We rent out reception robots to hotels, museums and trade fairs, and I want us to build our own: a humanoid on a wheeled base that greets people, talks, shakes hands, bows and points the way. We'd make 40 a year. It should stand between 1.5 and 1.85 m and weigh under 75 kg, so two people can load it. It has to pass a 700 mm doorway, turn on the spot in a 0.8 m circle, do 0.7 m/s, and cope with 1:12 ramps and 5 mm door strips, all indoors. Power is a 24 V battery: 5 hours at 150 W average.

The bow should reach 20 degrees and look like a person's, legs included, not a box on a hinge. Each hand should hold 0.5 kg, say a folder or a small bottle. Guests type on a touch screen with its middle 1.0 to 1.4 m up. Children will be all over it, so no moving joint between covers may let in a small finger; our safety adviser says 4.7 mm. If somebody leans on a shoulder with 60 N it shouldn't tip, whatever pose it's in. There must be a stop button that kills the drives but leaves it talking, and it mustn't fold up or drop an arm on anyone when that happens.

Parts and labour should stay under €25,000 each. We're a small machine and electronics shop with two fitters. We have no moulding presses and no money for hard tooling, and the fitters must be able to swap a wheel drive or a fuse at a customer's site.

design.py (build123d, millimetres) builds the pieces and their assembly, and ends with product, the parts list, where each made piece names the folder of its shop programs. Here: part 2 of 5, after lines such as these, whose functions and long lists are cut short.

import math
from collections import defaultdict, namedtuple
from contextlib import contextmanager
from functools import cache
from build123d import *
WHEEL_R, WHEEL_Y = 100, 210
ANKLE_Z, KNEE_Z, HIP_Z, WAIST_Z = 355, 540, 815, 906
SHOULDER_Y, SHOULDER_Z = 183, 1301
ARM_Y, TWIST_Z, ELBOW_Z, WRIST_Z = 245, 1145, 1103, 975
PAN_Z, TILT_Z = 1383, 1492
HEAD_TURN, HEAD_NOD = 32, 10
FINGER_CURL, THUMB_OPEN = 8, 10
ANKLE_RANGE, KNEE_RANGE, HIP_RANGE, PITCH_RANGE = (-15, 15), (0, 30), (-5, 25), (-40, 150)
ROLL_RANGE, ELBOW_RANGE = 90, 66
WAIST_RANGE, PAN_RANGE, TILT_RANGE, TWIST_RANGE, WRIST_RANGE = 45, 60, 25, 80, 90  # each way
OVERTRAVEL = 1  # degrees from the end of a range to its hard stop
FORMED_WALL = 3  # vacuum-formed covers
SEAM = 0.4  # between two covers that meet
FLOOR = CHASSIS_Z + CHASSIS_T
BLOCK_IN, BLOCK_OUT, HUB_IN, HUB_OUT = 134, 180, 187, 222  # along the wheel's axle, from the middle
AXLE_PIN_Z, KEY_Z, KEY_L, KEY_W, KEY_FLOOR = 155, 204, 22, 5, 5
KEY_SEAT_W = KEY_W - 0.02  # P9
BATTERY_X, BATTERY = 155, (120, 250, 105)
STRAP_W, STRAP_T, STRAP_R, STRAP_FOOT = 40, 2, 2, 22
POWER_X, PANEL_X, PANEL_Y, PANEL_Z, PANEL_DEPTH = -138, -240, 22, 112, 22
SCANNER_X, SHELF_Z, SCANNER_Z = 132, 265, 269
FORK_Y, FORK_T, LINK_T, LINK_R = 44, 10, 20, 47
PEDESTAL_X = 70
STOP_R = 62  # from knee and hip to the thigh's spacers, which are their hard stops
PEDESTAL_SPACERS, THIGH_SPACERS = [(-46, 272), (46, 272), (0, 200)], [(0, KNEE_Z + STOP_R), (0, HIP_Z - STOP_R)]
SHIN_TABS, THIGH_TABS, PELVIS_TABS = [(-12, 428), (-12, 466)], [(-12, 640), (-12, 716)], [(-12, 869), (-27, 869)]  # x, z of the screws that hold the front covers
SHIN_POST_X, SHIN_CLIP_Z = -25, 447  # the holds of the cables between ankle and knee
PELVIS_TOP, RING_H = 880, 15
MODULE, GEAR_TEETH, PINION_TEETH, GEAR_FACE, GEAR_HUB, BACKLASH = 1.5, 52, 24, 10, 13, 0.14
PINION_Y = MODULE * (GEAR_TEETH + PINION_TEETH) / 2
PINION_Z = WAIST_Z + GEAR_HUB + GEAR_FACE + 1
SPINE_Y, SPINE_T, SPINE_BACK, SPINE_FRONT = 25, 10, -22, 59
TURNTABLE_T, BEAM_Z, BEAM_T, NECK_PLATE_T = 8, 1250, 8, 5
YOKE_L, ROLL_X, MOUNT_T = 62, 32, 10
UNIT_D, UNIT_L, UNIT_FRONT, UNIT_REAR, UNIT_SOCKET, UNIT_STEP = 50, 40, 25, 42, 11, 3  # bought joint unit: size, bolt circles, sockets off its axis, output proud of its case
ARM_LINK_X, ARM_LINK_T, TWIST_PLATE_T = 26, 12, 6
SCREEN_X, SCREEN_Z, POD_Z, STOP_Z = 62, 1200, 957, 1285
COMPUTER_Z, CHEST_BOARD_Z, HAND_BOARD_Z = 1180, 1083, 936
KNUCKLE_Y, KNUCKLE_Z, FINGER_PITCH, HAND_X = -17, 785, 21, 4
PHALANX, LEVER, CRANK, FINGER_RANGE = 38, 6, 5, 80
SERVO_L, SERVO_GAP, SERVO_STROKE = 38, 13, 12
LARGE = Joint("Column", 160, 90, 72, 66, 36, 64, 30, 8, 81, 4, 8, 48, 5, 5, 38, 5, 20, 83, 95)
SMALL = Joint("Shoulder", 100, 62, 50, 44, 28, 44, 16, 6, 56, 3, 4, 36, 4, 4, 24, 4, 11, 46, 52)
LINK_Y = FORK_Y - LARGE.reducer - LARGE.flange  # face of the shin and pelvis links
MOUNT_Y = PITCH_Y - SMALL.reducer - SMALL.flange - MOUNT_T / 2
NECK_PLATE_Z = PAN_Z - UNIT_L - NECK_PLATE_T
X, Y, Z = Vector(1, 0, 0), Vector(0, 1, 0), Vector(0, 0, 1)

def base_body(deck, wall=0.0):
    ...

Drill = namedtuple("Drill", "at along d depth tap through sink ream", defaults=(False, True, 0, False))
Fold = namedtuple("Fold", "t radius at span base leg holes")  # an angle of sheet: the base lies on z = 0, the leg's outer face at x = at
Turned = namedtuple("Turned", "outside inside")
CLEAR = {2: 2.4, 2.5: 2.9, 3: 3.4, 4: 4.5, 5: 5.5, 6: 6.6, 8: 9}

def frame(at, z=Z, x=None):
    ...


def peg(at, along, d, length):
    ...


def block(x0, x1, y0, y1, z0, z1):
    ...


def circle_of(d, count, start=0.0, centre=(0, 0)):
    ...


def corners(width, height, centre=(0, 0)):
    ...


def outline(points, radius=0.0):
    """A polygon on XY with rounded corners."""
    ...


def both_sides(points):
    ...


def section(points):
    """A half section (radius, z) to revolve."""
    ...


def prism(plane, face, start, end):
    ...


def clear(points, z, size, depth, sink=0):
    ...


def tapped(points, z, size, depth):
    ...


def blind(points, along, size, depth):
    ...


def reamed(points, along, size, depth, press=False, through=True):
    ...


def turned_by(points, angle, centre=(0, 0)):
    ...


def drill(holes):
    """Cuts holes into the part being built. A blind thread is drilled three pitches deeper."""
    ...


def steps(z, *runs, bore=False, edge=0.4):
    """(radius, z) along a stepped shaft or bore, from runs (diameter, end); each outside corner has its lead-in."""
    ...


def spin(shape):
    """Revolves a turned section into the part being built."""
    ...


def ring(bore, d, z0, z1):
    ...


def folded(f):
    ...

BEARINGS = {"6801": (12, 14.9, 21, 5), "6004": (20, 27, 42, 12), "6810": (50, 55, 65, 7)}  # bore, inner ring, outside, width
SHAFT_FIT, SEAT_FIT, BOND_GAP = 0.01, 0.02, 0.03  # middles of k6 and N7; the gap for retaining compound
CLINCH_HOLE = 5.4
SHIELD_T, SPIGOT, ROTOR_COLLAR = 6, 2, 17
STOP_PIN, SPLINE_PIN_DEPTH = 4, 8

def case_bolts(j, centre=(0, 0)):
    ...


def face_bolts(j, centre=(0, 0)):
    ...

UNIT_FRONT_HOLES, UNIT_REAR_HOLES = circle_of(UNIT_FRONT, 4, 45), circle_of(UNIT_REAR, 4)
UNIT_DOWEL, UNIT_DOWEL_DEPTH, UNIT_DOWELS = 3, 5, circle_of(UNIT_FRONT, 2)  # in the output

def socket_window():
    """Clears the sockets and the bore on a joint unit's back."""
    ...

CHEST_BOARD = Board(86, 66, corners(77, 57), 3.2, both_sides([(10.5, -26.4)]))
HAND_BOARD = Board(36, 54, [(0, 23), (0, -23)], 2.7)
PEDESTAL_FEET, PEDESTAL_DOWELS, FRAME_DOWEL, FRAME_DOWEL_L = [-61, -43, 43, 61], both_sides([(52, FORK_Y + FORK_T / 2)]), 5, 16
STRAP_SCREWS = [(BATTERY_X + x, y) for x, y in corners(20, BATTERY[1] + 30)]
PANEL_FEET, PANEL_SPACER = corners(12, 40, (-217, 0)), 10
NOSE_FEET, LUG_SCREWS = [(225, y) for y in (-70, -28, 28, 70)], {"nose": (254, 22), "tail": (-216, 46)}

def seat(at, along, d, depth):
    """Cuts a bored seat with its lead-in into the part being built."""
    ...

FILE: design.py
AXLE = Turned(steps(BLOCK_IN + 3, (20 + SHAFT_FIT, BLOCK_IN + 15), (25, BLOCK_OUT - 15), (20 + SHAFT_FIT, HUB_IN), (15.97, HUB_OUT - 1)), None)
AXLE_BORE, AXLE_SOCKET = 12, 27
AXLE_PIN_HOLE = Drill(Vector(-12.5, 0, AXLE_PIN_Z), X, 4, 25, ream=True)
AXLE_THREAD = blind([(0, 0, HUB_OUT - 1)], -Z, 6, 13)


def make_axle():
    with BuildPart() as part:
        spin(AXLE)
        start = BLOCK_IN + 3
        revolve(section([(0, start), (AXLE_BORE / 2, start), (AXLE_BORE / 2, start + AXLE_SOCKET), (0, start + AXLE_SOCKET + 0.3 * AXLE_BORE)]), Axis.Z, mode=Mode.SUBTRACT)
        with BuildSketch(Plane.YZ.offset(KEY_FLOOR)):  # keyway, DIN 6885
            with Locations((0, KEY_Z)):
                SlotOverall(KEY_L, KEY_SEAT_W, rotation=90)
        extrude(amount=4, mode=Mode.SUBTRACT)
        drill([AXLE_PIN_HOLE, *AXLE_THREAD])
    return part.part


def make_key():
    with BuildPart() as part:
        with BuildSketch(Plane.YZ.offset(KEY_FLOOR)):
            SlotOverall(KEY_L, KEY_W, rotation=90)
        extrude(amount=KEY_W)
    return part.part


WHEEL_RIM = Turned(steps(HUB_IN, (102, 234), (108, 242), edge=2), steps(HUB_IN, (16, HUB_OUT), (80, 242), bore=True, edge=0.8))
HUB_RECESS, HUB_SCREW_Z = 12, 246
HUB_CAP = Turned(steps(HUB_OUT, (54, 244), (30, 249), edge=2), [(CLEAR[6] / 2, HUB_OUT), (CLEAR[6] / 2, HUB_SCREW_Z), (HUB_RECESS / 2, HUB_SCREW_Z), (HUB_RECESS / 2, 249)])
KEYWAY_TO = 10.3


def make_wheel_rim():
    with BuildPart() as part:
        spin(WHEEL_RIM)
        add(block(0, KEYWAY_TO, -KEY_W / 2, KEY_W / 2, HUB_IN, HUB_OUT), mode=Mode.SUBTRACT)  # keyway, DIN 6885
    return part.part


def make_hub_cap():
    with BuildPart() as part:
        spin(HUB_CAP)
    return part.part


def make_tyre():
    with BuildPart() as part:
        add(ring(102.1, 2 * WHEEL_R, WHEEL_Y - 26, WHEEL_Y + 24))
        fillet(part.edges().filter_by(GeomType.CIRCLE).sort_by(SortBy.RADIUS)[-2:], 17)
        with Locations((0, 0, WHEEL_Y + 23)):  # bead on the side wall
            Torus(76, 2.2)
    return part.part


BATTERY_SOCKET = (-BATTERY[0] / 2, -85, 70)
PAD, PAD_ROOM = (25, 200, 3), 2.2


def make_battery():
    with BuildPart() as part:
        Box(BATTERY[0], BATTERY[1] + 4, BATTERY[2] + 2, align=(Align.CENTER, Align.CENTER, Align.MIN))
        fillet(part.edges().filter_by(Axis.Z), 8)
        Box(STRAP_W + 0.4, 300, 300, mode=Mode.SUBTRACT)  # channel for the strap
        Box(STRAP_W + 2, BATTERY[1] - 0.4, BATTERY[2] - PAD_ROOM, align=(Align.CENTER, Align.CENTER, Align.MIN))
        extrude([Plane.YZ * outline([(s * 122, 105), (s * 126, 105), (s * 126, 101)]) for s in (1, -1)], STRAP_W / 2 + 0.2, both=True, mode=Mode.SUBTRACT)
        with Locations(BATTERY_SOCKET):  # XT90
            Box(21, 21.4, 10.4, mode=Mode.SUBTRACT)
        add([peg(Vector(BATTERY_SOCKET) + (1, y, 0), X, 4.5, 10) for y in (-5.5, 5.5)])
    return part.part


def make_battery_pad():
    with BuildPart() as part:
        Box(*PAD, align=(Align.CENTER, Align.CENTER, Align.MIN))
    return part.part


STRAP_HOLES = clear([(x - BATTERY_X, y) for x, y in STRAP_SCREWS], STRAP_T, 5, STRAP_T)


def make_battery_strap():
    y, z, t = BATTERY[1] / 2, BATTERY[2], STRAP_T
    with BuildPart() as part:
        with BuildSketch(Plane.YZ) as sketch:
            add(outline(both_sides([(y, z), (y, 0), (y + STRAP_FOOT, 0), (y + STRAP_FOOT, t), (y + t, t), (y + t, z + t)])))
            for spots, radius in (([(y, z), (y + t, t)], STRAP_R), ([(y + t, z + t), (y, 0)], STRAP_R + t)):
                fillet([v for v in sketch.vertices() if (round(abs(v.X), 3), round(v.Y, 3)) in spots], radius)
        extrude(amount=STRAP_W / 2, both=True)
        drill(STRAP_HOLES)
    return part.part


RANGER, RANGER_SCREWS, RANGER_LENS, RANGER_SOCKET = (30, 14, 14), both_sides([(19, 0)]), 9, (7, -7, 5.5)
RANGER_EARS, TAIL_SENSOR_Z = 46, 138
PANEL_ROWS, PANEL_HALF = (PANEL_Z, 164), 38


def make_range_sensor():
    """It looks along z; two JST GH sockets lie in its underside."""
    with BuildPart() as part:
        Box(RANGER_EARS, RANGER[1], 2, align=(Align.CENTER, Align.CENTER, Align.MIN))
        Box(*RANGER, align=(Align.CENTER, Align.CENTER, Align.MIN))
        add([peg((s * RANGER_LENS, 0, RANGER[2]), -Z, 6, 0.5) for s in (1, -1)], mode=Mode.SUBTRACT)
        with Locations([(s * RANGER_SOCKET[0], *RANGER_SOCKET[1:]) for s in (1, -1)]):
            Box(6.6, 7, 4.6, mode=Mode.SUBTRACT)
        drill(clear(RANGER_SCREWS, 2, 3, 2))
    return part.part


def rear_panel():
    foot, half = FLOOR + PANEL_SPACER, PANEL_HALF
    top = PANEL_ROWS[1] + 16 - foot
    with BuildSketch() as leg:
        add(outline(both_sides([(half, 4), (half, top - 6), (half - 6, top)])))
        with Locations(both_sides([(PANEL_Y, z - foot) for z in PANEL_ROWS])):
            Circle(10.1, mode=Mode.SUBTRACT)
    holes = clear([(PANEL_X - x, y) for x, y in PANEL_FEET], 2, 4, 2) + [Drill(Vector(0, y, TAIL_SENSOR_Z - foot), -X, 3, 2, True) for y, _ in RANGER_SCREWS]
    return Fold(2, 2, 0, (-half, half), outline([(-4, -half), (-4, half), (-30, half), (-36, half - 6), (-36, 6 - half), (-30, -half)]), leg.sketch, holes)


def make_rear_panel():
    return folded(rear_panel())


def make_main_switch():
    with BuildPart() as part:
        spin(Turned(steps(-PANEL_DEPTH, (20, 0), (24, 8), (18, 12)), None))
    return part.part


def make_key_switch():
    with BuildPart() as part:
        add(make_main_switch())
        with BuildSketch(Plane.XY.offset(12)):
            Rectangle(2, 8)
        extrude(amount=-14, mode=Mode.SUBTRACT)
    return part.part


def make_charging_socket():
    with BuildPart() as part:
        spin(Turned(steps(-PANEL_DEPTH, (20, 0), (24, 11)), None))
        with BuildSketch(Plane.XY.offset(11)):
            Circle(9)
            with PolarLocations(4, 2):
                Circle(1.2, mode=Mode.SUBTRACT)
        extrude(amount=-9, mode=Mode.SUBTRACT)
    return part.part


def make_panel_nut(d):
    with BuildPart() as part:
        with BuildSketch():
            RegularPolygon(d / 2 + 2, 6, major_radius=False)
            Circle(d / 2, mode=Mode.SUBTRACT)
        extrude(amount=3)
    return part.part


SCANNER_SCREWS = [(20, 20), (-20, -20)]
SHELF_SCREWS = [222, 245]


def scanner_shelf():
    at = SCANNER_X - PEDESTAL_X
    with BuildSketch() as base:
        add(outline([(at - 7, -28), (at - 7, 28), (-25, 28), (-25, -28)]))
        Circle(9, mode=Mode.SUBTRACT)
    leg = outline(both_sides([(28, 7), (28, 10), (56, 14), (56, 50)]))
    holes = [Drill(Vector(at, s * (FORK_Y + FORK_T / 2), SHELF_Z - z), -X, 4.5, 3) for z in SHELF_SCREWS for s in (1, -1)]
    return Fold(3, 4, at, (-28, 28), base.sketch, leg, holes + tapped([(-x, y) for x, y in SCANNER_SCREWS], 3, 3, 3))


def make_scanner_shelf():
    return folded(scanner_shelf())


SCANNER_BASE = 22


def make_scanner():
    with BuildPart() as part:
        with BuildSketch():
            RectangleRounded(50, 50, 4)
        extrude(amount=SCANNER_BASE)
        revolve(section([(0, SCANNER_BASE), (22, SCANNER_BASE), (20.5, 46), (18, 49), (0, 49)]), Axis.Z)
        Box(12.7, 6.1, 11, mode=Mode.SUBTRACT)
        drill(clear(SCANNER_SCREWS, SCANNER_BASE, 3, SCANNER_BASE))
    return part.part


# ================================================================ column
IDLER_LIP, IDLER_SEAT, IDLER_DEPTH = 60, BEARINGS["6810"][2] - SEAT_FIT, 7.5  # N7: the bearing comes off with its plate; it floats on the end cap, and the reducer alone locates the link
FORK_SPACER_D, SPACER_SPIGOT, SPIGOT_SEAT = 25, 16, 3.5


def fork_holes(axes, idler):
    return [] if idler else clear([p for z in axes for p in face_bolts(LARGE, (0, z))], FORK_T, LARGE.face_bolt, FORK_T)


def fork_ends(axes, spacers, idler):
    """Cuts a fork plate's seats: for the spacers' spigots, and for a 6810 bearing or the reducer's pilot."""
    for x, z in spacers:
        seat((x, z, 0), Z, SPACER_SPIGOT, SPIGOT_SEAT)
    for z in axes:
        if idler:
            add(peg((0, z, 0), Z, IDLER_LIP, FORK_T), mode=Mode.SUBTRACT)
        seat((0, z, 0), Z, *((IDLER_SEAT, IDLER_DEPTH) if idler else (LARGE.pilot, FORK_T)))


PEDESTAL_HOLES = (clear(PEDESTAL_SPACERS, FORK_T, 8, FORK_T) + blind([(x, FLOOR, FORK_T / 2) for x in PEDESTAL_FEET], Y, 6, 13)
                  + [h for s in (1, -1) for h in blind([(s * PEDESTAL_X, z, FORK_T / 2) for z in SHELF_SCREWS], X * -s, 4, 9)])
# Only the drive plate is dowelled: a reamed hole places it, and a wider one sets its direction
PLACING_DOWEL, AIMING_DOWEL = (Vector(x, FLOOR, FORK_T / 2) for x, _ in PEDESTAL_DOWELS)
PEDESTAL_DOWEL_HOLES = reamed([PLACING_DOWEL], Y, FRAME_DOWEL, 9, through=False) + [Drill(AIMING_DOWEL, Y, FRAME_DOWEL + 0.3, 9, through=False)]
MOTOR_ARCH = (66, 80)  # the wheel's motor slides out through it, socket and all


def make_pedestal_plate(idler):
    with BuildPart() as part:
        with BuildSketch():
            add(outline(both_sides([(PEDESTAL_X, FLOOR), (PEDESTAL_X, 272), (58, 286), (27, 286), (20, 293), (20, ANKLE_Z)]), 3))
            with Locations((0, ANKLE_Z)):
                Circle(40)
            with Locations((0, FLOOR)):
                RectangleRounded(MOTOR_ARCH[0], 2 * MOTOR_ARCH[1], 16, mode=Mode.SUBTRACT)
        extrude(amount=FORK_T)
        fork_ends([ANKLE_Z], PEDESTAL_SPACERS, idler)
        drill(PEDESTAL_HOLES + fork_holes([ANKLE_Z], idler) + ([] if idler else PEDESTAL_DOWEL_HOLES))
    return part.part


THIGH_HOLES = clear(THIGH_SPACERS, FORK_T, 8, FORK_T) + tapped(both_sides(THIGH_TABS), FORK_T, 4, FORK_T)


def make_thigh_plate(idler):
    with BuildPart() as part:
        with BuildSketch() as sketch:
            add(outline(both_sides([(21, KNEE_Z), (21, HIP_Z)])))
            with Locations((0, KNEE_Z), (0, HIP_Z)):
                Circle(40)
            fillet([v for v in sketch.vertices() if abs(abs(v.X) - 21) < 0.01], 20)
        extrude(amount=FORK_T)
        fork_ends([KNEE_Z, HIP_Z], THIGH_SPACERS, idler)
        drill(THIGH_HOLES + fork_holes([KNEE_Z, HIP_Z], idler))
    return part.part


SPIGOT_L = SPIGOT_SEAT - 0.5
FORK_SPACER = Turned(steps(-SPIGOT_L, (SPACER_SPIGOT - 0.05, 0), (FORK_SPACER_D, 2 * FORK_Y), (SPACER_SPIGOT - 0.05, 2 * FORK_Y + SPIGOT_L)), None)
FORK_SPACER_HOLES = blind([(0, 0, -SPIGOT_L)], Z, 8, 20) + blind([(0, 0, 2 * FORK_Y + SPIGOT_L)], -Z, 8, 20)


def make_fork_spacer():
    with BuildPart() as part:
        spin(FORK_SPACER)
        drill(FORK_SPACER_HOLES)
    return part.part


SHIN_LINK_HOLES = tapped(case_bolts(LARGE, (0, ANKLE_Z)) + case_bolts(LARGE, (0, KNEE_Z)) + both_sides(SHIN_TABS) + [(-SHIN_POST_X, SHIN_CLIP_Z)], LINK_T, 4, LINK_T)
SHIN_HALF = 36
HORN_W, HORN_L, TONGUE, HORN_FILLET = 12, STOP_R + 4, (18, 100), 9


def horns(z, first, last):
    """Two horns about the axis at z; a fork spacer meets them just beyond the directions first and last."""
    near, far = FORK_SPACER_D / 2, FORK_SPACER_D / 2 + HORN_W
    return [outline(turned_by([(20, s * near), (HORN_L, s * near), (HORN_L, s * far), (20, s * far)], angle + s * OVERTRAVEL, (0, z)), 2) for s, angle in ((-1, first), (1, last))]


def on_link_circle(sketch, z):
    return [v for v in sketch.vertices() if abs(math.hypot(v.X, v.Y - z) - LINK_R) < 0.01]


def make_shin_link():
    """Its tongue swings between two of the pedestal's spacers, and its horns stand on both sides of the thigh's lower one."""
    with BuildPart() as part:
        with BuildSketch() as sketch:
            add(outline(both_sides([(SHIN_HALF, ANKLE_Z), (SHIN_HALF, KNEE_Z)])))
            with Locations((0, ANKLE_Z), (0, KNEE_Z)):
                Circle(LINK_R)
            fillet([v for v in sketch.vertices() if abs(abs(v.X) - SHIN_HALF) < 0.01], 30)
            add(horns(KNEE_Z, 90 - KNEE_RANGE[1], 90 - KNEE_RANGE[0]))
            add(outline(both_sides([(TONGUE[0] / 2, ANKLE_Z - TONGUE[1]), (TONGUE[0] / 2, ANKLE_Z)]), 3))
            fillet([v for v in on_link_circle(sketch, KNEE_Z) if v.Y > KNEE_Z + 5] + [v for v in on_link_circle(sketch, ANKLE_Z) if v.Y < ANKLE_Z - 5], HORN_FILLET)
        extrude(amount=LINK_T)
        for z in (ANKLE_Z, KNEE_Z):
            seat((0, z, LINK_T), -Z, LARGE.body, LINK_T)
        drill(SHIN_LINK_HOLES)
    return part.part


WAIST_BOLTS = [(38, LINK_Y - LINK_T / 2), (-38, LINK_Y - LINK_T / 2)]
PELVIS_LINK_HOLES = tapped(case_bolts(LARGE, (0, HIP_Z)) + both_sides(PELVIS_TABS), LINK_T, 4, LINK_T)
WAIST_DOWELS = both_sides([(23, LINK_Y - 5)])
PELVIS_TOP_HOLES = (blind([(x, PELVIS_TOP, LINK_T / 2) for x, _ in WAIST_BOLTS], -Y, 8, 22)
                    + reamed([(x, PELVIS_TOP, y + LINK_T - LINK_Y) for x, y in WAIST_DOWELS], -Y, FRAME_DOWEL, FRAME_DOWEL_L / 2, True, False))


def make_pelvis_link():
    with BuildPart() as part:
        with BuildSketch() as sketch:
            with BuildLine():
                Polyline((LINK_R, HIP_Z), (LINK_R, PELVIS_TOP), (-LINK_R, PELVIS_TOP), (-LINK_R, HIP_Z))
                ThreePointArc((-LINK_R, HIP_Z), (0, HIP_Z - LINK_R), (LINK_R, HIP_Z))
            make_face()
            add(horns(HIP_Z, -90 - HIP_RANGE[1], -90 - HIP_RANGE[0]))
            fillet([v for v in on_link_circle(sketch, HIP_Z) if v.Y < HIP_Z - 5], HORN_FILLET)
        extrude(amount=LINK_T)
        seat((0, HIP_Z, LINK_T), -Z, LARGE.body, LINK_T)
        drill(PELVIS_LINK_HOLES + PELVIS_TOP_HOLES)
    return part.part


# ================================================================ waist and torso frame
RING_INNER, RING_OUTER = circle_of(45, 6, 30), circle_of(83, 6)
WAIST_PLATE_T = WAIST_Z - RING_H - PELVIS_TOP
WAIST_PLATE = Turned(steps(0, (98, 6), (58, WAIST_PLATE_T), (34.96, WAIST_PLATE_T + SPIGOT)), steps(0, (31, WAIST_PLATE_T + SPIGOT), bore=True, edge=0.6))
# A reamed hole places the plate, and a wider one sets its direction
WAIST_PLATE_HOLES = (clear(WAIST_BOLTS, 6, 8, 6) + tapped(RING_INNER, WAIST_PLATE_T, 4, WAIST_PLATE_T)
                     + reamed([(x, y, WAIST_PLATE_T) for x, y in WAIST_DOWELS[:1]], -Z, FRAME_DOWEL, WAIST_PLATE_T)
                     + [Drill(Vector(x, y, WAIST_PLATE_T), -Z, FRAME_DOWEL + 0.3, WAIST_PLATE_T) for x, y in WAIST_DOWELS[1:]])
RING_THREADS = tapped(RING_OUTER, 0, 4, RING_H)


def make_waist_plate():
    with BuildPart() as part:
        spin(WAIST_PLATE)
        drill(WAIST_PLATE_HOLES)
    return part.part


def make_slewing_ring(outer):
    race, edge = (32.05, 47.5) if outer else (32, 17.5)
    with BuildPart() as part:
        revolve(section([(edge, 0), (race, 0), (race, -5), (race + 2.5, -7.5), (race, -10), (race, -RING_H), (edge, -RING_H)]), Axis.Z)
        drill(RING_THREADS if outer else clear(RING_INNER, 0, 4, RING_H))
    return part.part


def gear_outline(teeth, phase=0.0):
    """Involute teeth, 20 degrees."""
    pitch = MODULE * teeth / 2
    base, root, tip = pitch * math.cos(math.radians(20)), pitch - 1.25 * MODULE, pitch + MODULE

    def involute(r):
        angle = math.acos(min(base / r, 1))
        return math.tan(angle) - angle

    def point(k, r, way):
        angle = 2 * math.pi * (k + phase) / teeth + way * ((math.pi * MODULE / 2 - BACKLASH) / (2 * pitch) + involute(pitch) - involute(r))
        return Vector(r * math.cos(angle), r * math.sin(angle))

    edges, foot = [], max(base, root + 0.3)
    for k in range(teeth):
        for way in (-1, 1):
            edges += [Edge.make_line(point(k, root, way), point(k, foot, way)), Edge.make_three_point_arc(*(point(k, r, way) for r in (foot, pitch, tip)))]
        edges += [Edge.make_line(point(k, tip, -1), point(k, tip, 1)), Edge.make_line(point(k, root, 1), point(k + 1, root, -1))]
    return Face(Wire(edges))


WAIST_GEAR = Turned(steps(-SPIGOT, (34.96, 0), (58, GEAR_HUB), (MODULE * (GEAR_TEETH + 2), GEAR_HUB + GEAR_FACE), edge=0.2), steps(-SPIGOT, (31, GEAR_HUB + GEAR_FACE), bore=True, edge=0.8))
WAIST_PIN, WAIST_PIN_L, WAIST_PIN_X = 8, 32, 22  # stands between the spine plates, which meet it at 47 degrees
WAIST_GEAR_HOLES = clear(RING_INNER, GEAR_HUB + GEAR_FACE, 4, GEAR_HUB + GEAR_FACE) + reamed([(WAIST_PIN_X, 0, GEAR_HUB + GEAR_FACE)], -Z, WAIST_PIN, WAIST_PIN_L / 2, True, False)
WAIST_PINION = Turned(steps(-SPIGOT, (9.96, 0), (31, 1), (MODULE * (PINION_TEETH + 2), 1 + GEAR_FACE), edge=0.2), None)
WAIST_PINION_HOLES = clear(UNIT_FRONT_HOLES, 1 + GEAR_FACE, 3, 1 + GEAR_FACE) + reamed([(*UNIT_DOWELS[0], 1 + GEAR_FACE)], -Z, UNIT_DOWEL, 1 + GEAR_FACE)


def gear(blank, teeth, phase, start, holes):
    with BuildPart() as part:
        spin(blank)
        with BuildSketch(Plane.XY.offset(start - 0.5)):
            Circle(MODULE * teeth)
            add(gear_outline(teeth, phase), mode=Mode.SUBTRACT)
        extrude(amount=GEAR_FACE + 1, mode=Mode.SUBTRACT)
        drill(holes)
    return part.part


def make_waist_gear():
    return gear(WAIST_GEAR, GEAR_TEETH, 0, GEAR_HUB, WAIST_GEAR_HOLES)


def make_waist_pinion():
    return gear(WAIST_PINION, PINION_TEETH, 0.5, 1, WAIST_PINION_HOLES)


SPINE_FEET = corners(108, 2 * SPINE_Y)
# The gears' centres are set by bored seats alone: the turntable's on the bearing, the posts' spigots, and the bracket's round the actuator
REGISTER, WAIST_POSTS, WAIST_POST_D, POST_SPIGOT = 2, both_sides([(35, 50)]), 18, 12
TURNTABLE_SEAT, BRACKET_SEAT = 95 + SEAT_FIT, UNIT_D + SEAT_FIT
TURNTABLE_HOLES = clear(RING_OUTER, TURNTABLE_T, 4, TURNTABLE_T + REGISTER) + clear(SPINE_FEET + WAIST_POSTS, TURNTABLE_T, 6, TURNTABLE_T + REGISTER)


def make_turntable():
    with BuildPart() as part:
        with BuildSketch(Plane.XY.offset(-REGISTER)):
            Circle(71)
            Circle(34, mode=Mode.SUBTRACT)
        extrude(amount=TURNTABLE_T + REGISTER)
        seat((0, 0, -REGISTER), Z, TURNTABLE_SEAT, REGISTER)
        for x, y in WAIST_POSTS:
            seat((x, y, TURNTABLE_T), -Z, POST_SPIGOT, SPIGOT_SEAT)
        drill(TURNTABLE_HOLES)
    return part.part


WAIST_POST_L = PINION_Z + UNIT_L - REGISTER - WAIST_Z - TURNTABLE_T
WAIST_POST = Turned(steps(-SPIGOT_L, (POST_SPIGOT - 0.04, 0), (WAIST_POST_D, WAIST_POST_L), (POST_SPIGOT - 0.04, WAIST_POST_L + SPIGOT_L)), None)
WAIST_POST_HOLES = blind([(0, 0, -SPIGOT_L)], Z, 6, 15) + blind([(0, 0, WAIST_POST_L + SPIGOT_L)], -Z, 6, 15)


def make_waist_post():
    with BuildPart() as part:
        spin(WAIST_POST)
        drill(WAIST_POST_HOLES)
    return part.part


WAIST_BRACKET_T = 10
WAIST_BRACKET_HOLES = clear(circle_of(UNIT_REAR, 4, 0, (0, PINION_Y)), WAIST_BRACKET_T, 3, WAIST_BRACKET_T) + clear(WAIST_POSTS, WAIST_BRACKET_T, 6, WAIST_BRACKET_T)


def make_waist_bracket():
    with BuildPart() as part:
        with BuildSketch():
            add(outline(both_sides([(36, 30.5), (45, 40), (45, 60), (17, 86)]), 6))
            with Locations((0, PINION_Y)):
                add(socket_window(), mode=Mode.SUBTRACT)
        extrude(amount=WAIST_BRACKET_T)
        seat((0, PINION_Y, 0), Z, BRACKET_SEAT, REGISTER)
        for x, y in WAIST_POSTS:
            seat((x, y, 0), Z, POST_SPIGOT, SPIGOT_SEAT)
        drill(WAIST_BRACKET_HOLES)
    return part.part


SPINE_FOOT = WAIST_Z + TURNTABLE_T
SPINE_HEADS = [-12, 26]
TRAY_SCREWS, CARRIER_SCREWS = [1040, 1119, 1226], [1010, 1119, 1226]
SPINE_HOLES = (blind([(x, SPINE_FOOT, SPINE_T / 2) for x in (-54, 54)], Y, 6, 14) + blind([(x, BEAM_Z, SPINE_T / 2) for x in SPINE_HEADS], -Y, 6, 14)
               + blind([(SPINE_BACK, z, SPINE_T / 2) for z in TRAY_SCREWS], X, 3, 8) + blind([(SPINE_FRONT, z, SPINE_T / 2) for z in CARRIER_SCREWS], -X, 3, 8))


def make_spine_plate():
    with BuildPart() as part:
        with BuildSketch():
            add(outline([(63, SPINE_FOOT), (63, 934), (SPINE_FRONT, 938), (SPINE_FRONT, BEAM_Z), (SPINE_BACK, BEAM_Z), (SPINE_BACK, 1005), (-63, 945), (-63, SPINE_FOOT),
                         (-44, SPINE_FOOT), (-38, 938), (38, 938), (44, SPINE_FOOT)], 2))
            with Locations((18.5, 1062), (18.5, 1172)):
                RectangleRounded(47, 90, 12, mode=Mode.SUBTRACT)
        extrude(amount=SPINE_T)
        drill(SPINE_HOLES)
    return part.part


def unit_pad(reach, half):
    """The part of a bracket that lies on a joint unit's back, out to its bend."""
    with BuildSketch() as sketch:
        Circle(UNIT_D / 2 + 1)
        add(outline([(0, -half), (40, -half), (40, half), (0, half)]))
        add(outline([(reach, -50), (60, -50), (60, 50), (reach, 50)]), mode=Mode.SUBTRACT)
        add(socket_window(), rotation=90, mode=Mode.SUBTRACT)
    return sketch.sketch


EAR_W, EAR_L = 6, 23.5


def stop_ear(towards, side, centre=(0, 0), width=EAR_W, reach=EAR_L):
    """An ear beside a unit's stop pin, when that stands in the direction `towards`: counter-clockwise of it on side 1."""
    near, far = side * STOP_PIN / 2, side * (STOP_PIN / 2 + width)
    return outline(turned_by([(8, near), (reach, near), (reach, far), (8, far)], towards, centre), 1)


def output_pad(reach, half, swing):
    """The part of a bracket that lies on a joint unit's output, out to its bend; its two ears meet the unit's stop pin just beyond swing."""
    with BuildSketch() as sketch:
        with BuildLine():
            Polyline((0, -half), (reach, -half), (reach, half), (0, half))
            ThreePointArc((0, half), (-half, 0), (0, -half))
        make_face()
        add([stop_ear(s * (180 - swing - OVERTRAVEL), -s) for s in (1, -1)])
    return sketch.sketch


def output_pad_holes(t):
    return [Drill(Vector(x, y, 0), Z, 3.4, t) for x, y in UNIT_FRONT_HOLES] + [Drill(Vector(), Z, 11, t)] + reamed([(y, x, 0) for x, y in UNIT_DOWELS], Z, UNIT_DOWEL, t)


MOUNT_SCREWS = corners(56, 2 * MOUNT_Y)
BEAM_HOLES = clear([(x, s * SPINE_Y) for x in SPINE_HEADS for s in (1, -1)], BEAM_T, 6, BEAM_T) + clear(MOUNT_SCREWS, BEAM_T, 5, BEAM_T)


def make_shoulder_beam():
    with BuildPart() as part:
        with BuildSketch():
            RectangleRounded(72, 2 * MOUNT_Y + 14, 4)
            with Locations((0, 57), (0, -57)):
                RectangleRounded(36, 32, 8, mode=Mode.SUBTRACT)
        extrude(amount=BEAM_T)
        drill(BEAM_HOLES)
    return part.part


MOUNT_FOOT, MOUNT_TOP = BEAM_Z + BEAM_T - SHOULDER_Z, NECK_PLATE_Z - SHOULDER_Z
MOUNT_HOLES = (tapped(case_bolts(SMALL), MOUNT_T, 3, MOUNT_T) + blind([(x, MOUNT_FOOT, MOUNT_T / 2) for x in (-28, 28)], Y, 5, 14)
               + blind([(x, MOUNT_TOP, MOUNT_T / 2) for x in (-28, 28)], -Y, 5, 13))


def make_shoulder_mount():
    with BuildPart() as part:
        extrude(outline(both_sides([(36, MOUNT_FOOT), (36, MOUNT_TOP)]), 2), MOUNT_T)
        seat((0, 0, MOUNT_T), -Z, SMALL.body, MOUNT_T)
        drill(MOUNT_HOLES)
    return part.part


MICROPHONE_X = 48
MICROPHONE_SCREWS = [(MICROPHONE_X, -20), (MICROPHONE_X, 20)]
NECK_PLATE_HOLES = clear(MOUNT_SCREWS, NECK_PLATE_T, 5, NECK_PLATE_T) + clear(UNIT_REAR_HOLES, NECK_PLATE_T, 3, NECK_PLATE_T) + tapped(MICROPHONE_SCREWS, NECK_PLATE_T, 3, NECK_PLATE_T)


def make_neck_plate():
    half = [(58, 28), (36, 50), (36, MOUNT_Y + 7), (-36, MOUNT_Y + 7)]
    with BuildPart() as part:
        with BuildSketch():
            add(outline(half + [(x, -y) for x, y in half[::-1]], 4))
            add(socket_window(), mode=Mode.SUBTRACT)
        extrude(amount=NECK_PLATE_T)
        drill(NECK_PLATE_HOLES)
    return part.part


def make_microphone():
    with BuildPart() as part:
        with BuildSketch():
            RectangleRounded(16, 48, 3)
        extrude(amount=3)
        Box(16, 30, 10, align=(Align.CENTER, Align.CENTER, Align.MIN))
        drill(clear([(0, y) for _, y in MICROPHONE_SCREWS], 3, 3, 3))
    return part.part


TRAY_T = 3
COVER_POSTS = both_sides([(52, 1075), (68, 1242)])
COMPUTER_SCREWS = corners(126, 84, (0, COMPUTER_Z))
TRAY_HOLES = (clear(both_sides([(SPINE_Y, z) for z in TRAY_SCREWS]), TRAY_T, 3, TRAY_T, sink=6.8) + [Drill(Vector(x, y, TRAY_T), -Z, CLINCH_HOLE, TRAY_T) for x, y in COVER_POSTS + COMPUTER_SCREWS]
              + tapped([(x, CHEST_BOARD_Z + y) for x, y in CHEST_BOARD.holes], TRAY_T, 3, TRAY_T))

def make_chest_tray():
    with BuildPart() as part:
        with BuildSketch():
            add(outline(both_sides([(46, 1032), (75, 1110), (75, 1249)]), 5))
            with Locations((0, COMPUTER_Z - 6)):
                RectangleRounded(90, 76, 10, mode=Mode.SUBTRACT)
        extrude(amount=TRAY_T)
        drill(TRAY_HOLES)
    return part.part


# Sockets on the computer's sides: x, y, and the size of the mouth
COMPUTER_PORTS = {"power": (-56, -26, 8.3, 8.9), "serial": (-56, -8, 12.7, 6.1), "speakers": (-56, 10, 10.2, 4.9), "microphone": (-56, 26, 6.6, 4.6),
                  "depth": (56, -24, 9, 3.6), "screen": (56, 0, 9, 3.6), "head": (56, 24, 6.6, 4.6)}
PORT_Z = 18


def make_computer():
    with BuildPart() as part:
        with BuildSketch():
            RectangleRounded(136, 98, 4)
        extrude(amount=2)
        with BuildSketch():
            RectangleRounded(112, 112, 8)
        extrude(amount=42)
        with BuildSketch(Plane.XY.offset(42)):  # fan
            Circle(36)
            Circle(13, mode=Mode.SUBTRACT)
            with PolarLocations(24, 7):
                Rectangle(34, 5, rotation=28, mode=Mode.SUBTRACT)
        extrude(amount=-8, mode=Mode.SUBTRACT)
        for x, y, width, height in COMPUTER_PORTS.values():
            with Locations((x, y, PORT_Z)):
                Box(15, width, height, mode=Mode.SUBTRACT)
        drill(clear([(x, y - COMPUTER_Z) for x, y in COMPUTER_SCREWS], 2, 4, 2))
    return part.part


SURROUND_SCREWS = both_sides([(87, 1105), (87, 1232)])
SCREEN_THREADS = blind([(x, y, 0) for x, y in corners(75, 75)], Z, 4, 6.5)  # VESA 75
DEPTH_THREADS = blind([(x, 0, 0) for x in (-38, 38)], Z, 3, 7)
CARRIER_HOLES = (clear(both_sides([(SPINE_Y, z) for z in CARRIER_SCREWS]), TRAY_T, 3, TRAY_T, sink=6.8) + clear(corners(75, 75, (0, SCREEN_Z)), TRAY_T, 4, TRAY_T)
                 + clear(SURROUND_SCREWS + both_sides([(38, POD_Z)]), TRAY_T, 3, TRAY_T))
SCREEN_T, SCREEN_PORT = 11, -25


def make_screen_carrier():
    with BuildPart() as part:
        with BuildSketch():
            add(outline(both_sides([(45, 941), (45, 1060), (94, 1098), (94, 1245)]), 5))
            for z, width, height in ((POD_Z, 24, 14), (1060, 34, 80), (1170, 36, 76)):
                with Locations((0, z)):
                    RectangleRounded(width, height, 5, mode=Mode.SUBTRACT)
            with Locations((64, 1168), (-64, 1168)):
                RectangleRounded(32, 104, 8, mode=Mode.SUBTRACT)
        extrude(amount=TRAY_T)
        drill(CARRIER_HOLES)
    return part.part


def make_screen():
    with BuildPart() as part:
        with BuildSketch():
            RectangleRounded(146, 238, 6)
        extrude(amount=SCREEN_T)
        with Locations((0, SCREEN_PORT)):
            Box(9, 3.6, 14, mode=Mode.SUBTRACT)
        drill(SCREEN_THREADS)
    return part.part


def make_depth_camera():
    with BuildPart() as part:
        with BuildSketch():
            SlotOverall(90, 25)
        extrude(amount=20)
        with BuildSketch(Plane.XY.offset(20)):
            with Locations((-25, 0), (0, 0), (25, 0)):
                Circle(4)
        extrude(amount=-1, mode=Mode.SUBTRACT)
        Box(9, 3.6, 14, mode=Mode.SUBTRACT)
        drill(DEPTH_THREADS)
    return part.part


STOP_D, STOP_DEPTH = 22, 26  # IEC 60947-5-1, for a 22.3 hole


def make_stop_button():
    with BuildPart() as part:
        revolve(section([(0, -STOP_DEPTH), (STOP_D / 2, -STOP_DEPTH), (STOP_D / 2, 0), (14.5, 0), (14.5, 4), (8, 4), (8, 9), (17, 9), (17, 14), (12, 18), (0, 19)]), Axis.Z)
        with Locations((0, 0, -STOP_DEPTH)):
            Box(12.7, 6.1, 11, mode=Mode.SUBTRACT)
    return part.part


# ================================================================ neck and head frame
NECK_Y, NECK_T = 19, 4
TILT_Y = UNIT_L + NECK_T - NECK_Y  # the tilt unit's output face
TILT_PIN, TILT_EAR_W = 270, 10  # the stop pin stands under the axis
FACE_X, DISPLAY_Z, CAMERA_Z = 72, 1520, 1582
HEAD_POSTS = [(0, 1556), (42, 1578), (46, 1506)]
DISPLAY_THREADS = blind([(x, y, 0) for x, y in corners(22, 50)], Z, 3, 6)
CAMERA_THREADS = blind([(x, 0, 0) for x in (-11, 11)], Z, 3, 6)


def neck_bracket():
    high = TILT_Z - PAN_Z
    with BuildSketch() as leg:
        add(outline(both_sides([(16, 8), (16, 10), (9, 24), (9, high)])))
        with Locations((0, high)):
            Circle(UNIT_D / 2 + 1)
            add(socket_window(), mode=Mode.SUBTRACT)
    holes = [Drill(Vector(NECK_Y, y, high + z), -X, 3.4, NECK_T) for y, z in UNIT_REAR_HOLES]
    return Fold(NECK_T, 4, NECK_Y, (-16, 16), output_pad(NECK_Y - 8, 16, PAN_RANGE), leg.sketch, output_pad_holes(NECK_T) + holes)


def make_neck_bracket():
    return folded(neck_bracket())


def head_frame():
    """Its base lies in the head's side view, about the tilt axis; its two ears meet the unit's stop pin just beyond the range."""
    with BuildSketch() as base:
        add(outline([(0, -16), (FACE_X - 7, -6), (FACE_X - 7, 100), (30, 100), (-12, 72), (-16, 0)]))
        Circle(17)
        add([stop_ear(TILT_PIN - HEAD_NOD + s * (TILT_RANGE + OVERTRAVEL), s, width=TILT_EAR_W) for s in (1, -1)])
        with Locations((24, 48)):
            Circle(17, mode=Mode.SUBTRACT)
    middle = TILT_Y + 3
    with BuildSketch() as leg:
        add(outline([(-6, 7), (100, 7), (100, 42), (95, 47), (-1, 47), (-6, 42)]))
        with Locations((DISPLAY_Z - TILT_Z, middle), (CAMERA_Z - TILT_Z - 3, middle)):
            RectangleRounded(18, 11, 2, mode=Mode.SUBTRACT)
    screws = [(DISPLAY_Z + h.at.Y, h.at.X) for h in DISPLAY_THREADS] + [(CAMERA_Z, h.at.X) for h in CAMERA_THREADS]
    holes = [Drill(Vector(FACE_X, z - TILT_Z, middle + y), -X, 3.4, 3) for z, y in screws] + [Drill(Vector(x, z - TILT_Z, 0), Z, 3.4, 3) for x, z in HEAD_POSTS]
    return Fold(3, 4, FACE_X, (-6, 100), base.sketch, leg.sketch, output_pad_holes(3) + holes)


def make_head_frame():
    return folded(head_frame())


def make_face_display():
    with BuildPart() as part:
        with BuildSketch():
            RectangleRounded(84, 84, 8)
        extrude(amount=12)
        Box(6.6, 4.6, 7, mode=Mode.SUBTRACT)
        drill(DISPLAY_THREADS)
    return part.part


CAMERA_PORTS = (1, -7)


def make_head_camera():
    with BuildPart() as part:
        with BuildSketch():
            RectangleRounded(32, 26, 3)
        extrude(amount=10)
        Cylinder(7, 22, align=(Align.CENTER, Align.CENTER, Align.MIN))
        with Locations([(0, y) for y in CAMERA_PORTS]):
            Box(6.6, 4.6, 7, mode=Mode.SUBTRACT)
        drill(CAMERA_THREADS)
    return part.part


# ================================================================ arm frame
YOKE_TOP = ROLL_X - SMALL.reducer - SMALL.flange
YOKE_T, YOKE_R, YOKE_FOOT, YOKE_FOOT_T = 12, 34, 18, 8
YOKE_TAB_R, YOKE_TAB_HALF, YOKE_TAB_TIP = 31, 7, 4  # meets the stop pins in the pitch reducer, at -41 and 161 degrees; it tapers, to turn behind the torso's covers
YOKE_SEAT = SPIGOT + 1.3  # the reducer's pilot and the bush's flange
CORE_SCREWS = [(0, 29.5), (0, -29.5)]
YOKE_RING_HOLES = tapped(case_bolts(SMALL) + CORE_SCREWS, YOKE_TOP, 3, YOKE_T)
YOKE_FOOT_HOLES = [Drill(Vector(YOKE_L, y, z), -X, 4.5, YOKE_FOOT_T) for y, z in face_bolts(SMALL)] + [Drill(Vector(YOKE_L, 0, 0), -X, 9, YOKE_FOOT_T)]


def yoke_plan():
    """Seen along the roll axis; the foot lies toward +x."""
    with BuildSketch() as sketch:
        Circle(YOKE_R)
        add(outline([(0, -YOKE_FOOT), (YOKE_L, -YOKE_FOOT), (YOKE_L, YOKE_FOOT), (0, YOKE_FOOT)]))
        fillet([v for v in sketch.vertices() if 20 < v.X < 40], 10)
        add(outline([(YOKE_L - YOKE_FOOT_T, YOKE_FOOT), (YOKE_L, YOKE_FOOT), (YOKE_L, YOKE_TAB_R), (YOKE_L - YOKE_TAB_TIP, YOKE_TAB_R)]))
        fillet(sketch.vertices().sort_by_distance((YOKE_L - YOKE_FOOT_T, YOKE_FOOT))[0], 8)
    return sketch.face()


def yoke_reliefs():
    """What is cut from the foot on both sides of its stop tab."""
    return [Plane.YZ.offset(YOKE_L) * outline([(YOKE_FOOT, s * YOKE_TAB_HALF), (38, s * YOKE_TAB_HALF), (38, s * 25), (YOKE_FOOT, s * 25)], 4.5) for s in (1, -1)]


def yoke_window():
    return outline([(35, -9), (YOKE_L - YOKE_FOOT_T, -9), (YOKE_L - YOKE_FOOT_T, 9), (35, 9)], 4.2)


def make_shoulder_yoke():
    with BuildPart() as part:
        add(prism(Plane.XY, yoke_plan(), YOKE_TOP - YOKE_T, YOKE_TOP))
        add(block(YOKE_L - YOKE_FOOT_T, YOKE_L, -YOKE_FOOT, YOKE_TAB_R, -YOKE_FOOT, YOKE_FOOT) & prism(Plane.XY, yoke_plan(), -YOKE_FOOT, YOKE_FOOT))
        extrude(yoke_reliefs(), -YOKE_FOOT_T, mode=Mode.SUBTRACT)
        extrude(yoke_window(), 20, both=True, mode=Mode.SUBTRACT)
        seat((0, 0, YOKE_TOP), -Z, SMALL.body, YOKE_T)
        seat((YOKE_L, 0, 0), -X, SMALL.pilot, YOKE_SEAT)
        drill(YOKE_RING_HOLES + YOKE_FOOT_HOLES)
    return part.part


ROLL_AXIS = (ARM_Y - SHOULDER_Y, SHOULDER_Z)
ARM_LINK_FOOT = TWIST_Z + UNIT_L + TWIST_PLATE_T
ARM_LINK_STEP, ARM_LINK_RECESS, ARM_HUB_R = ROLL_X - ARM_LINK_X, 66, 23
ROLL_PIN, ROLL_EAR_L = 270, 30  # the stop pin stands in the reducer, under the axis
ARM_POSTS, ARM_LINK_SCREWS = [(16, 1218), (29, 1244)], [(ROLL_X, 0), (ROLL_X, 20)]
ARM_LINK_HOLES = ([Drill(Vector(x, y, ARM_LINK_STEP), Z, 4.5, ARM_LINK_T - ARM_LINK_STEP) for x, y in face_bolts(SMALL, ROLL_AXIS)]
                  + [Drill(Vector(x, y, 0), Z, 3.4, ARM_LINK_T) for x, y in ARM_POSTS])
ARM_LINK_FOOT_HOLES = blind([(y, ARM_LINK_FOOT, x - ARM_LINK_X) for x, y in ARM_LINK_SCREWS], Y, 5, 12)


def make_upper_arm_link():
    """Its heel meets the roll's stop pin just beyond hanging, and its ear just beyond level."""
    heel = turned_by([(ARM_HUB_R - 1, -STOP_PIN / 2), (ROLL_EAR_L, -STOP_PIN / 2), (37, -13)], ROLL_PIN - OVERTRAVEL, ROLL_AXIS)
    with BuildPart() as part:
        with BuildSketch() as sketch:
            add(outline([(-8, ARM_LINK_FOOT), (28, ARM_LINK_FOOT), (42, 1245), (66, 1295), (51, 1305), (24, 1262), (-8, 1212)]))
            with Locations(ROLL_AXIS):
                Circle(ARM_HUB_R)
            fillet([v for v in sketch.vertices() if 1200 < v.Y < 1300], 10)
            add(outline(heel))
            fillet(sketch.vertices().sort_by_distance(heel[-1])[0], 10)
            fillet(sketch.vertices().sort_by_distance(heel[0])[0], 2)
            add(stop_ear(ROLL_PIN + ROLL_RANGE + OVERTRAVEL, 1, ROLL_AXIS, reach=ROLL_EAR_L))
            fillet([v for v in sketch.vertices() if v.Y > SHOULDER_Z and abs(math.dist((v.X, v.Y), ROLL_AXIS) - ARM_HUB_R) < 0.01], 2)
        extrude(amount=ARM_LINK_T)
        add(peg(ROLL_AXIS, Z, ARM_LINK_RECESS, ARM_LINK_STEP), mode=Mode.SUBTRACT)
        seat((*ROLL_AXIS, ARM_LINK_STEP), Z, SMALL.pilot, ARM_LINK_T - ARM_LINK_STEP)
        drill(ARM_LINK_HOLES + ARM_LINK_FOOT_HOLES)
    return part.part


TWIST_PLATE_HOLES = clear(UNIT_REAR_HOLES, TWIST_PLATE_T, 3, TWIST_PLATE_T) + clear(ARM_LINK_SCREWS, TWIST_PLATE_T, 5, TWIST_PLATE_T)


def make_twist_plate():
    with BuildPart() as part:
        with BuildSketch():
            Circle(UNIT_D / 2 + 1)
            add(outline([(6, -24), (38, -9), (38, 28), (0, 24)], 2))
            add(socket_window(), mode=Mode.SUBTRACT)
        extrude(amount=TWIST_PLATE_T)
        drill(TWIST_PLATE_HOLES)
    return part.part


ELBOW_T, ELBOW_HALF, ELBOW_SCREWS = 5, 30, (-5.5, 5.5)


def elbow_bracket():
    at, high = UNIT_L / 2 + ELBOW_T, TWIST_Z - ELBOW_Z
    with BuildSketch() as leg:
        add(outline(both_sides([(17, 11.5), (17, high - 21), (ELBOW_HALF, high - 10), (ELBOW_HALF, high + 10), (12, high + 26)])))
        with Locations((0, high)):
            add(socket_window(), mode=Mode.SUBTRACT)
    holes = [Drill(Vector(at, y, high + z), -X, 3.4, ELBOW_T) for y, z in UNIT_REAR_HOLES]
    holes += [h for s in (1, -1) for h in blind([(at - ELBOW_T / 2, s * ELBOW_HALF, high + z) for z in ELBOW_SCREWS], Y * -s, 3, 6)]
    return Fold(ELBOW_T, 6.5, at, (-17, 17), output_pad(at - 11.5, 17, TWIST_RANGE), leg.sketch, output_pad_holes(ELBOW_T) + holes)


def make_elbow_bracket():
    return folded(elbow_bracket())


FOREARM_T = 4
FOREARM_POSTS = [(-15, 1035), (15, 1035)]
FOREARM_EYE = 1041
SHUTTER_SCREWS = both_sides([(10, -23)])  # from the elbow's axis


def forearm_bracket(hand):
    """The right (hand 1) or left one, from the same blank. Its two ears meet the elbow's stop pin just beyond straight and just beyond fully bent."""
    at, foot = UNIT_L / 2 + FOREARM_T, WRIST_Z + UNIT_L
    high = ELBOW_Z - foot
    with BuildSketch() as leg:
        add(outline(both_sides([(22, 12), (22, 26), (15, 42), (15, high)])))
        with Locations((0, high)):
            Circle(17)
        add([stop_ear(90 - hand * OVERTRAVEL, -hand, (0, high)), stop_ear(90 + hand * (ELBOW_RANGE + OVERTRAVEL), hand, (0, high))])
    holes = [Drill(Vector(at, y, high + z), -X, 3.4, FOREARM_T) for y, z in UNIT_FRONT_HOLES] + [Drill(Vector(at, y, z - foot), -X, 3.4, FOREARM_T) for y, z in FOREARM_POSTS]
    holes += [Drill(Vector(at, 0, z - foot), -X, 11, FOREARM_T) for z in (ELBOW_Z, FOREARM_EYE)] + [Drill(Vector(x, y, 0), Z, 3.4, FOREARM_T) for x, y in UNIT_REAR_HOLES[1:]]
    holes += reamed([(at, y, high) for y, _ in UNIT_DOWELS], -X, UNIT_DOWEL, FOREARM_T) + [Drill(Vector(at, y, high + z), -X, 3, FOREARM_T, True) for y, z in SHUTTER_SCREWS]
    return Fold(FOREARM_T, 8, at, (-22, 22), unit_pad(at - 12, 22), leg.sketch, holes)


def make_forearm_bracket(hand):
    return folded(forearm_bracket(hand))


WRIST_Y, WRIST_T, HAND_SEAT_Z = 20, 3, 866
WRIST_POSTS, HAND_POSTS = [(-21, 948), (21, 948), (0, 901)], corners(18, 30, (0, HAND_SEAT_Z))


def wrist_bracket():
    leg = outline(both_sides([(16, 9), (16, 16), (26, 22), (26, 32), (16, 42), (15, 130)]))
    holes = [Drill(Vector(WRIST_Y, x, WRIST_Z - z), -X, 3.4, WRIST_T) for x, z in WRIST_POSTS + HAND_POSTS]
    holes += [Drill(Vector(WRIST_Y, x, WRIST_Z - HAND_BOARD_Z - y), -X, 2.5, WRIST_T, True) for x, y in HAND_BOARD.holes]
    holes += [Drill(Vector(WRIST_Y, 0, WRIST_Z - HAND_SEAT_Z), -X, 11, WRIST_T)]  # for the palm's post
    return Fold(WRIST_T, 6, WRIST_Y, (-16, 16), output_pad(WRIST_Y - 9, 16, WRIST_RANGE), leg, output_pad_holes(WRIST_T) + holes)


def make_wrist_bracket():
    return folded(wrist_bracket())


# ================================================================ fingers: x toward the palm, y across, z toward the wrist
FINGER_W, FINGER_T, ROOT_W, ROOT_R, TONGUE_W, LINK_SHEET = 19, 17, 12, 10, 9, 1.5
PIN_GRIP = 0.06  # a knurled pin's hole is so much under size
HALF_SWING = math.radians(FINGER_RANGE / 2)
ANCHOR = Vector(-CRANK * math.cos(HALF_SWING), 0, -CRANK * math.sin(HALF_SWING))  # the link's pin in the hand, from the knuckle
TIP_PIN = Vector(-ANCHOR.X, 0, ANCHOR.Z)  # its pin in the tip, from the middle joint
LINK_L = math.hypot(2 * ANCHOR.X, PHALANX)
STROKE = 2 * LEVER * math.tan(HALF_SWING)


def make_finger_root():
    with BuildPart() as part:
        with BuildSketch(Plane.XY.offset(-ROOT_R - 1)):
            RectangleRounded(FINGER_T, FINGER_W, 6)
        extrude(amount=-PHALANX)
        with BuildSketch(Plane.XZ):
            with Locations((0, -PHALANX / 2)):
                SlotCenterToCenter(PHALANX, FINGER_T + 0.2, rotation=90)
        extrude(amount=FINGER_W, both=True, mode=Mode.INTERSECT)
        with BuildSketch(Plane.XZ):
            Circle(ROOT_R)
            Rectangle(15, 14, align=(Align.CENTER, Align.MAX))
            Circle(1.62, mode=Mode.SUBTRACT)
            SlotArc(Edge.make_circle(CRANK, start_angle=180 - FINGER_RANGE / 2, end_angle=180 + FINGER_RANGE / 2), 2.5, mode=Mode.SUBTRACT)  # its ends stop on the anchor rod
            with PolarLocations(LEVER + 3.8, 1, -FINGER_RANGE / 2):  # fork for the servo's pin
                SlotCenterToCenter(8, 2.2, mode=Mode.SUBTRACT)
        extrude(amount=ROOT_W / 2, both=True)
        extrude(Plane.XZ * outline([(-11, 11), (11, 11), (11, -11), (7, -14), (7, -PHALANX), (-7, -PHALANX), (-7, -11), (-11, -6)]), 1.8, both=True, mode=Mode.SUBTRACT)
        add([block(-10, 10, -TONGUE_W / 2 - 0.25, TONGUE_W / 2 + 0.25, 8.6 - PHALANX, -PHALANX - 10), peg((0, -10, -PHALANX), Y, 2 - PIN_GRIP, 20)], mode=Mode.SUBTRACT)
    return part.part


def make_finger_tip(length):
    rows = [(0, 1, 0), (0.3, 0.98, 0.3), (0.6, 0.92, 2), (0.82, 0.82, 4.2), (0.94, 0.62, 5.6), (1, 0.3, 6.4)]  # share of the length, of the section, and the curl
    with BuildPart() as part:
        for along, size, curl in rows:
            with BuildSketch(Plane((curl, 0, -9.1 - along * (length - 9.1)))):
                RectangleRounded(FINGER_T * size, FINGER_W * size, (6 + 1.5 * along) * size)
        loft()
        with BuildSketch(Plane.XZ):
            Circle(8)
            Rectangle(15, 11, align=(Align.CENTER, Align.MAX))
        extrude(amount=TONGUE_W / 2, both=True)
        add([block(-3, 10, -1, 1, -6.5, 10), peg((0, -5, 0), Y, 2.25, 10), peg(TIP_PIN - Y * 5, Y, 2 - PIN_GRIP, 10)], mode=Mode.SUBTRACT)
    return part.part


LINK_HOLES = [Drill(Vector(x, 0, LINK_SHEET), -Z, 2.1, LINK_SHEET) for x in (0, LINK_L)]


def make_finger_link():
    with BuildPart() as part:
        with BuildSketch():
            Rectangle(LINK_L, 2.4, align=(Align.MIN, Align.CENTER))
            with Locations((0, 0), (LINK_L, 0)):
                Circle(2.4)
        extrude(amount=LINK_SHEET)
        drill(LINK_HOLES)
    return part.part


def capsule(a, b, start, end):
    """A tapered rod with round ends, of those radii."""
    a, b = Vector(a), Vector(b)
    length = (b - a).length
    with BuildPart() as part:
        with BuildSketch(Plane.XZ):
            with BuildLine():
                RadiusArc((0, -start), (start, 0), -start)
                Line((start, 0), (end, length))
                RadiusArc((end, length), (0, length + end), -end)
                Line((0, length + end), (0, -start))
            make_face()
        revolve(axis=Axis.Z)
    return frame(a, b - a) * part.part


def make_thumb():
    """The right thumb about its pivot, in the hand's directions."""
    with BuildPart() as part:
        with BuildSketch(Plane.YZ):
            Circle(ROOT_R - 0.5)
            with PolarLocations(11, 1, -24):
                Rectangle(22, 11)
            Circle(1.12, mode=Mode.SUBTRACT)
            with PolarLocations(LEVER + 3.8, 1, 180 - FINGER_RANGE / 2 + THUMB_OPEN):
                SlotCenterToCenter(8, 2.2, mode=Mode.SUBTRACT)
        extrude(amount=ROOT_W / 2, both=True)
        add(block(-1.8, 1.8, -12, -2.6, -12, 12), mode=Mode.SUBTRACT)
        add(capsule((0.5, 21, -9), (9, 27, -38), 10, 9))
        add(capsule((9, 27, -40), (17, 31, -68), 8.4, 7.4))
    return part.part


def make_finger_servo():
    """Its rod leaves along +z; its ear lies on the bed, toward -x."""
    with BuildPart() as part:
        with BuildSketch():
            RectangleRounded(12, 12, 1)
        extrude(amount=-SERVO_L)
        add(block(-6, -4, -4, 4, -SERVO_L - 7, -SERVO_L))
        add([peg((0, 0, 0), -Z, 3.1, 10), block(-3.05, 3.05, -3.05, 3.05, SERVO_GAP - 28 - SERVO_STROKE / 2, SERVO_GAP - 24 + SERVO_STROKE / 2), peg((-7, 0, -SERVO_L - 3.5), X, 2.4, 4)], mode=Mode.SUBTRACT)
    return part.part


CLAMP_W, CLAMP_T, CLAMP_NIP = 7, 2, 0.3  # its posts end so far under the servos' backs
FINGER_CLAMP, THUMB_CLAMP = (76, [-FINGER_PITCH, 0, FINGER_PITCH]), (28, [-FINGER_PITCH / 2, FINGER_PITCH / 2])  # length, screws


def clamp_holes(places):
    return clear([(x, 0) for x in places], CLAMP_T, 2, CLAMP_T)


def make_servo_clamp(length, places):
    """Holds the servos' noses on their beds against the forks' side thrust: 34 N each at the peak, and 120 MPa in the bar. The ears take only the push."""
    with BuildPart() as part:
        with BuildSketch():
            RectangleRounded(length, CLAMP_W, 2)
        extrude(amount=CLAMP_T)
        drill(clamp_holes(places))
    return part.part


def make_servo_rod():
    with BuildPart() as part:
        add([peg((0, 0, 1.6), -Z, 3, 27), block(-3, 3, -3, 3, -28, -24), peg((0, -5.5, 0), Y, 2, 11)])
    return part.part


# ================================================================ covers
PILOT, POST_D, WELL_D, WELL_FLOOR = 2.3, 9.4, 6.4, 3  # for 2.9 mm thread-forming screws
FAR = 200


def half_space(way, at=0.0):
    """All that lies beyond a seam."""
    return prism(Plane((0, 0, 900), z_dir=way), outline(both_sides([(1000, -1000), (1000, 1000)])), at + SEAM / 2, 500)


def pillars(points, way):
    return [peg(Vector(p) - way * FAR, way, POST_D, 2 * FAR) for p in points]


def seam_posts(points, way):
    """On the half that lies toward `way`: its posts reach across the seam, and take the screws."""
    add([peg(Vector(p) - way * SEAM / 2, way, 6, 1) for p in points])
    add([peg(Vector(p) - way, way, PILOT, 9) for p in points], mode=Mode.SUBTRACT)


def seam_wells(points, way):
    """On the half that lies toward `way`: the wells of the screws' heads."""
    well = Solid.revolve(section([(0, -1), (1.6, -1), (1.6, WELL_FLOOR), (WELL_D / 2, WELL_FLOOR), (WELL_D / 2, FAR), (0, FAR)]), 360, Axis.Z)
    add([frame(p, way) * well for p in points], mode=Mode.SUBTRACT)


def across(points):
    return [(0, y, z) for y, z in both_sides(points)]


# ---------------------------------------------------------------- base
ARCH_SCREWS = [(-82, 206), (80, 206), (126, 143), (152, 148), (128, 92), (154, 97), (-128, 150), (-149, 154), (-128, 98), (-150, 102)]  # x, z
RAIL_SCREWS = [(-135, 167), (-72, 190), (-20, 197), (34, 197), (107, 191), (176, 176)]  # x, y
RANGE_HOLES = [(RANGER_LENS, 124), (72, 140), (88, 134)]  # y, z, beside the front seam
POCKET_R, POCKET = 4, [(229, 138), (273, 131), (264, 152), (236, 160)]  # x, z


def on_dome(start, way):
    """Where a line from outside meets the right half of the dome, and the normal there."""
    hits = base_body(False).faces().sort_by(SortBy.AREA)[-1].find_intersection_points(Axis(start, way))
    point, normal = min(hits, key=lambda hit: (hit[0] - Vector(start)).length)
    return point, normal * (-1 if normal.dot(way) > 0 else 1)


@cache
def arch_spots():
    return [on_dome((x, -400, z), Y) for x, z in ARCH_SCREWS]


@cache
def rail_spots():
    return [on_dome((x, -y, 500), -Z) for x, y in RAIL_SCREWS]


def dome_holes():
    holes = [Drill(p + n, -n, 3.4, FORMED_WALL + 2) for p, n in arch_spots() + rail_spots()]
    holes += [Drill(p + n, -n, 7, FORMED_WALL + 2) for p, n in (on_dome((500, -y, z), -X) for y, z in RANGE_HOLES)]
    rear = [on_dome((-500, -PANEL_Y - 1, z), X) for z in PANEL_ROWS]  # switches and charging socket
    point, normal = on_dome((-500, -RANGER_LENS, TAIL_SENSOR_Z), X)
    return holes + [Drill(p + n, -n, 25, FORMED_WALL + 4) for p, n in rear] + [Drill(point + normal, -normal, 7, FORMED_WALL + 2)]


@cache
def nose_sensor_places():
    """Left, middle and right, each just behind its pair of holes."""
    spots = [on_dome((500, -y, z), -X) for y, z in RANGE_HOLES]
    spots = [(Vector(p.X, -p.Y, p.Z), Vector(n.X, -n.Y, n.Z)) for p, n in spots[::-1]] + spots
    places = []
    for (p, m), (q, n) in zip(spots[::2], spots[1::2]):
        along = (p - q).normalized()
        out = (m + n - along * along.dot(m + n)).normalized()
        places.append(frame((p + q) / 2 - out * (FORMED_WALL + 1.6 + RANGER[2]), out, along))
    return places


NOSE_WALL_X, NOSE_HALF, NOSE_T = 232, 78, 6


def make_nose_frame():
    """Holds the three range sensors of the nose."""
    front = NOSE_WALL_X + NOSE_T
    with BuildPart() as part:
        add(block(NOSE_WALL_X, front, -NOSE_HALF, NOSE_HALF, FLOOR, 136))
        add([block(218, front, s * 14, s * NOSE_HALF, FLOOR, FLOOR + NOSE_T) for s in (1, -1)])
        for place in nose_sensor_places():
            back = spot(place, z=-4)
            add(strut(Vector(front - NOSE_T / 2, 0.8 * back.Y, 122), back, 12))
            add(place * block(-RANGER_EARS / 2, RANGER_EARS / 2, -RANGER[1] / 2, RANGER[1] / 2, -9, 0))
            add([place * peg((x, y, 0), -Z, PILOT, 9) for x, y in RANGER_SCREWS], mode=Mode.SUBTRACT)
        drill(clear(NOSE_FEET, FLOOR + NOSE_T, 4, NOSE_T))
    return part.part


LUGS, LUG_H = {"nose": (245, 320, -44, -3), "tail": (-208, -270, -76, -39.5)}, 24  # x from, x to, y from, y to
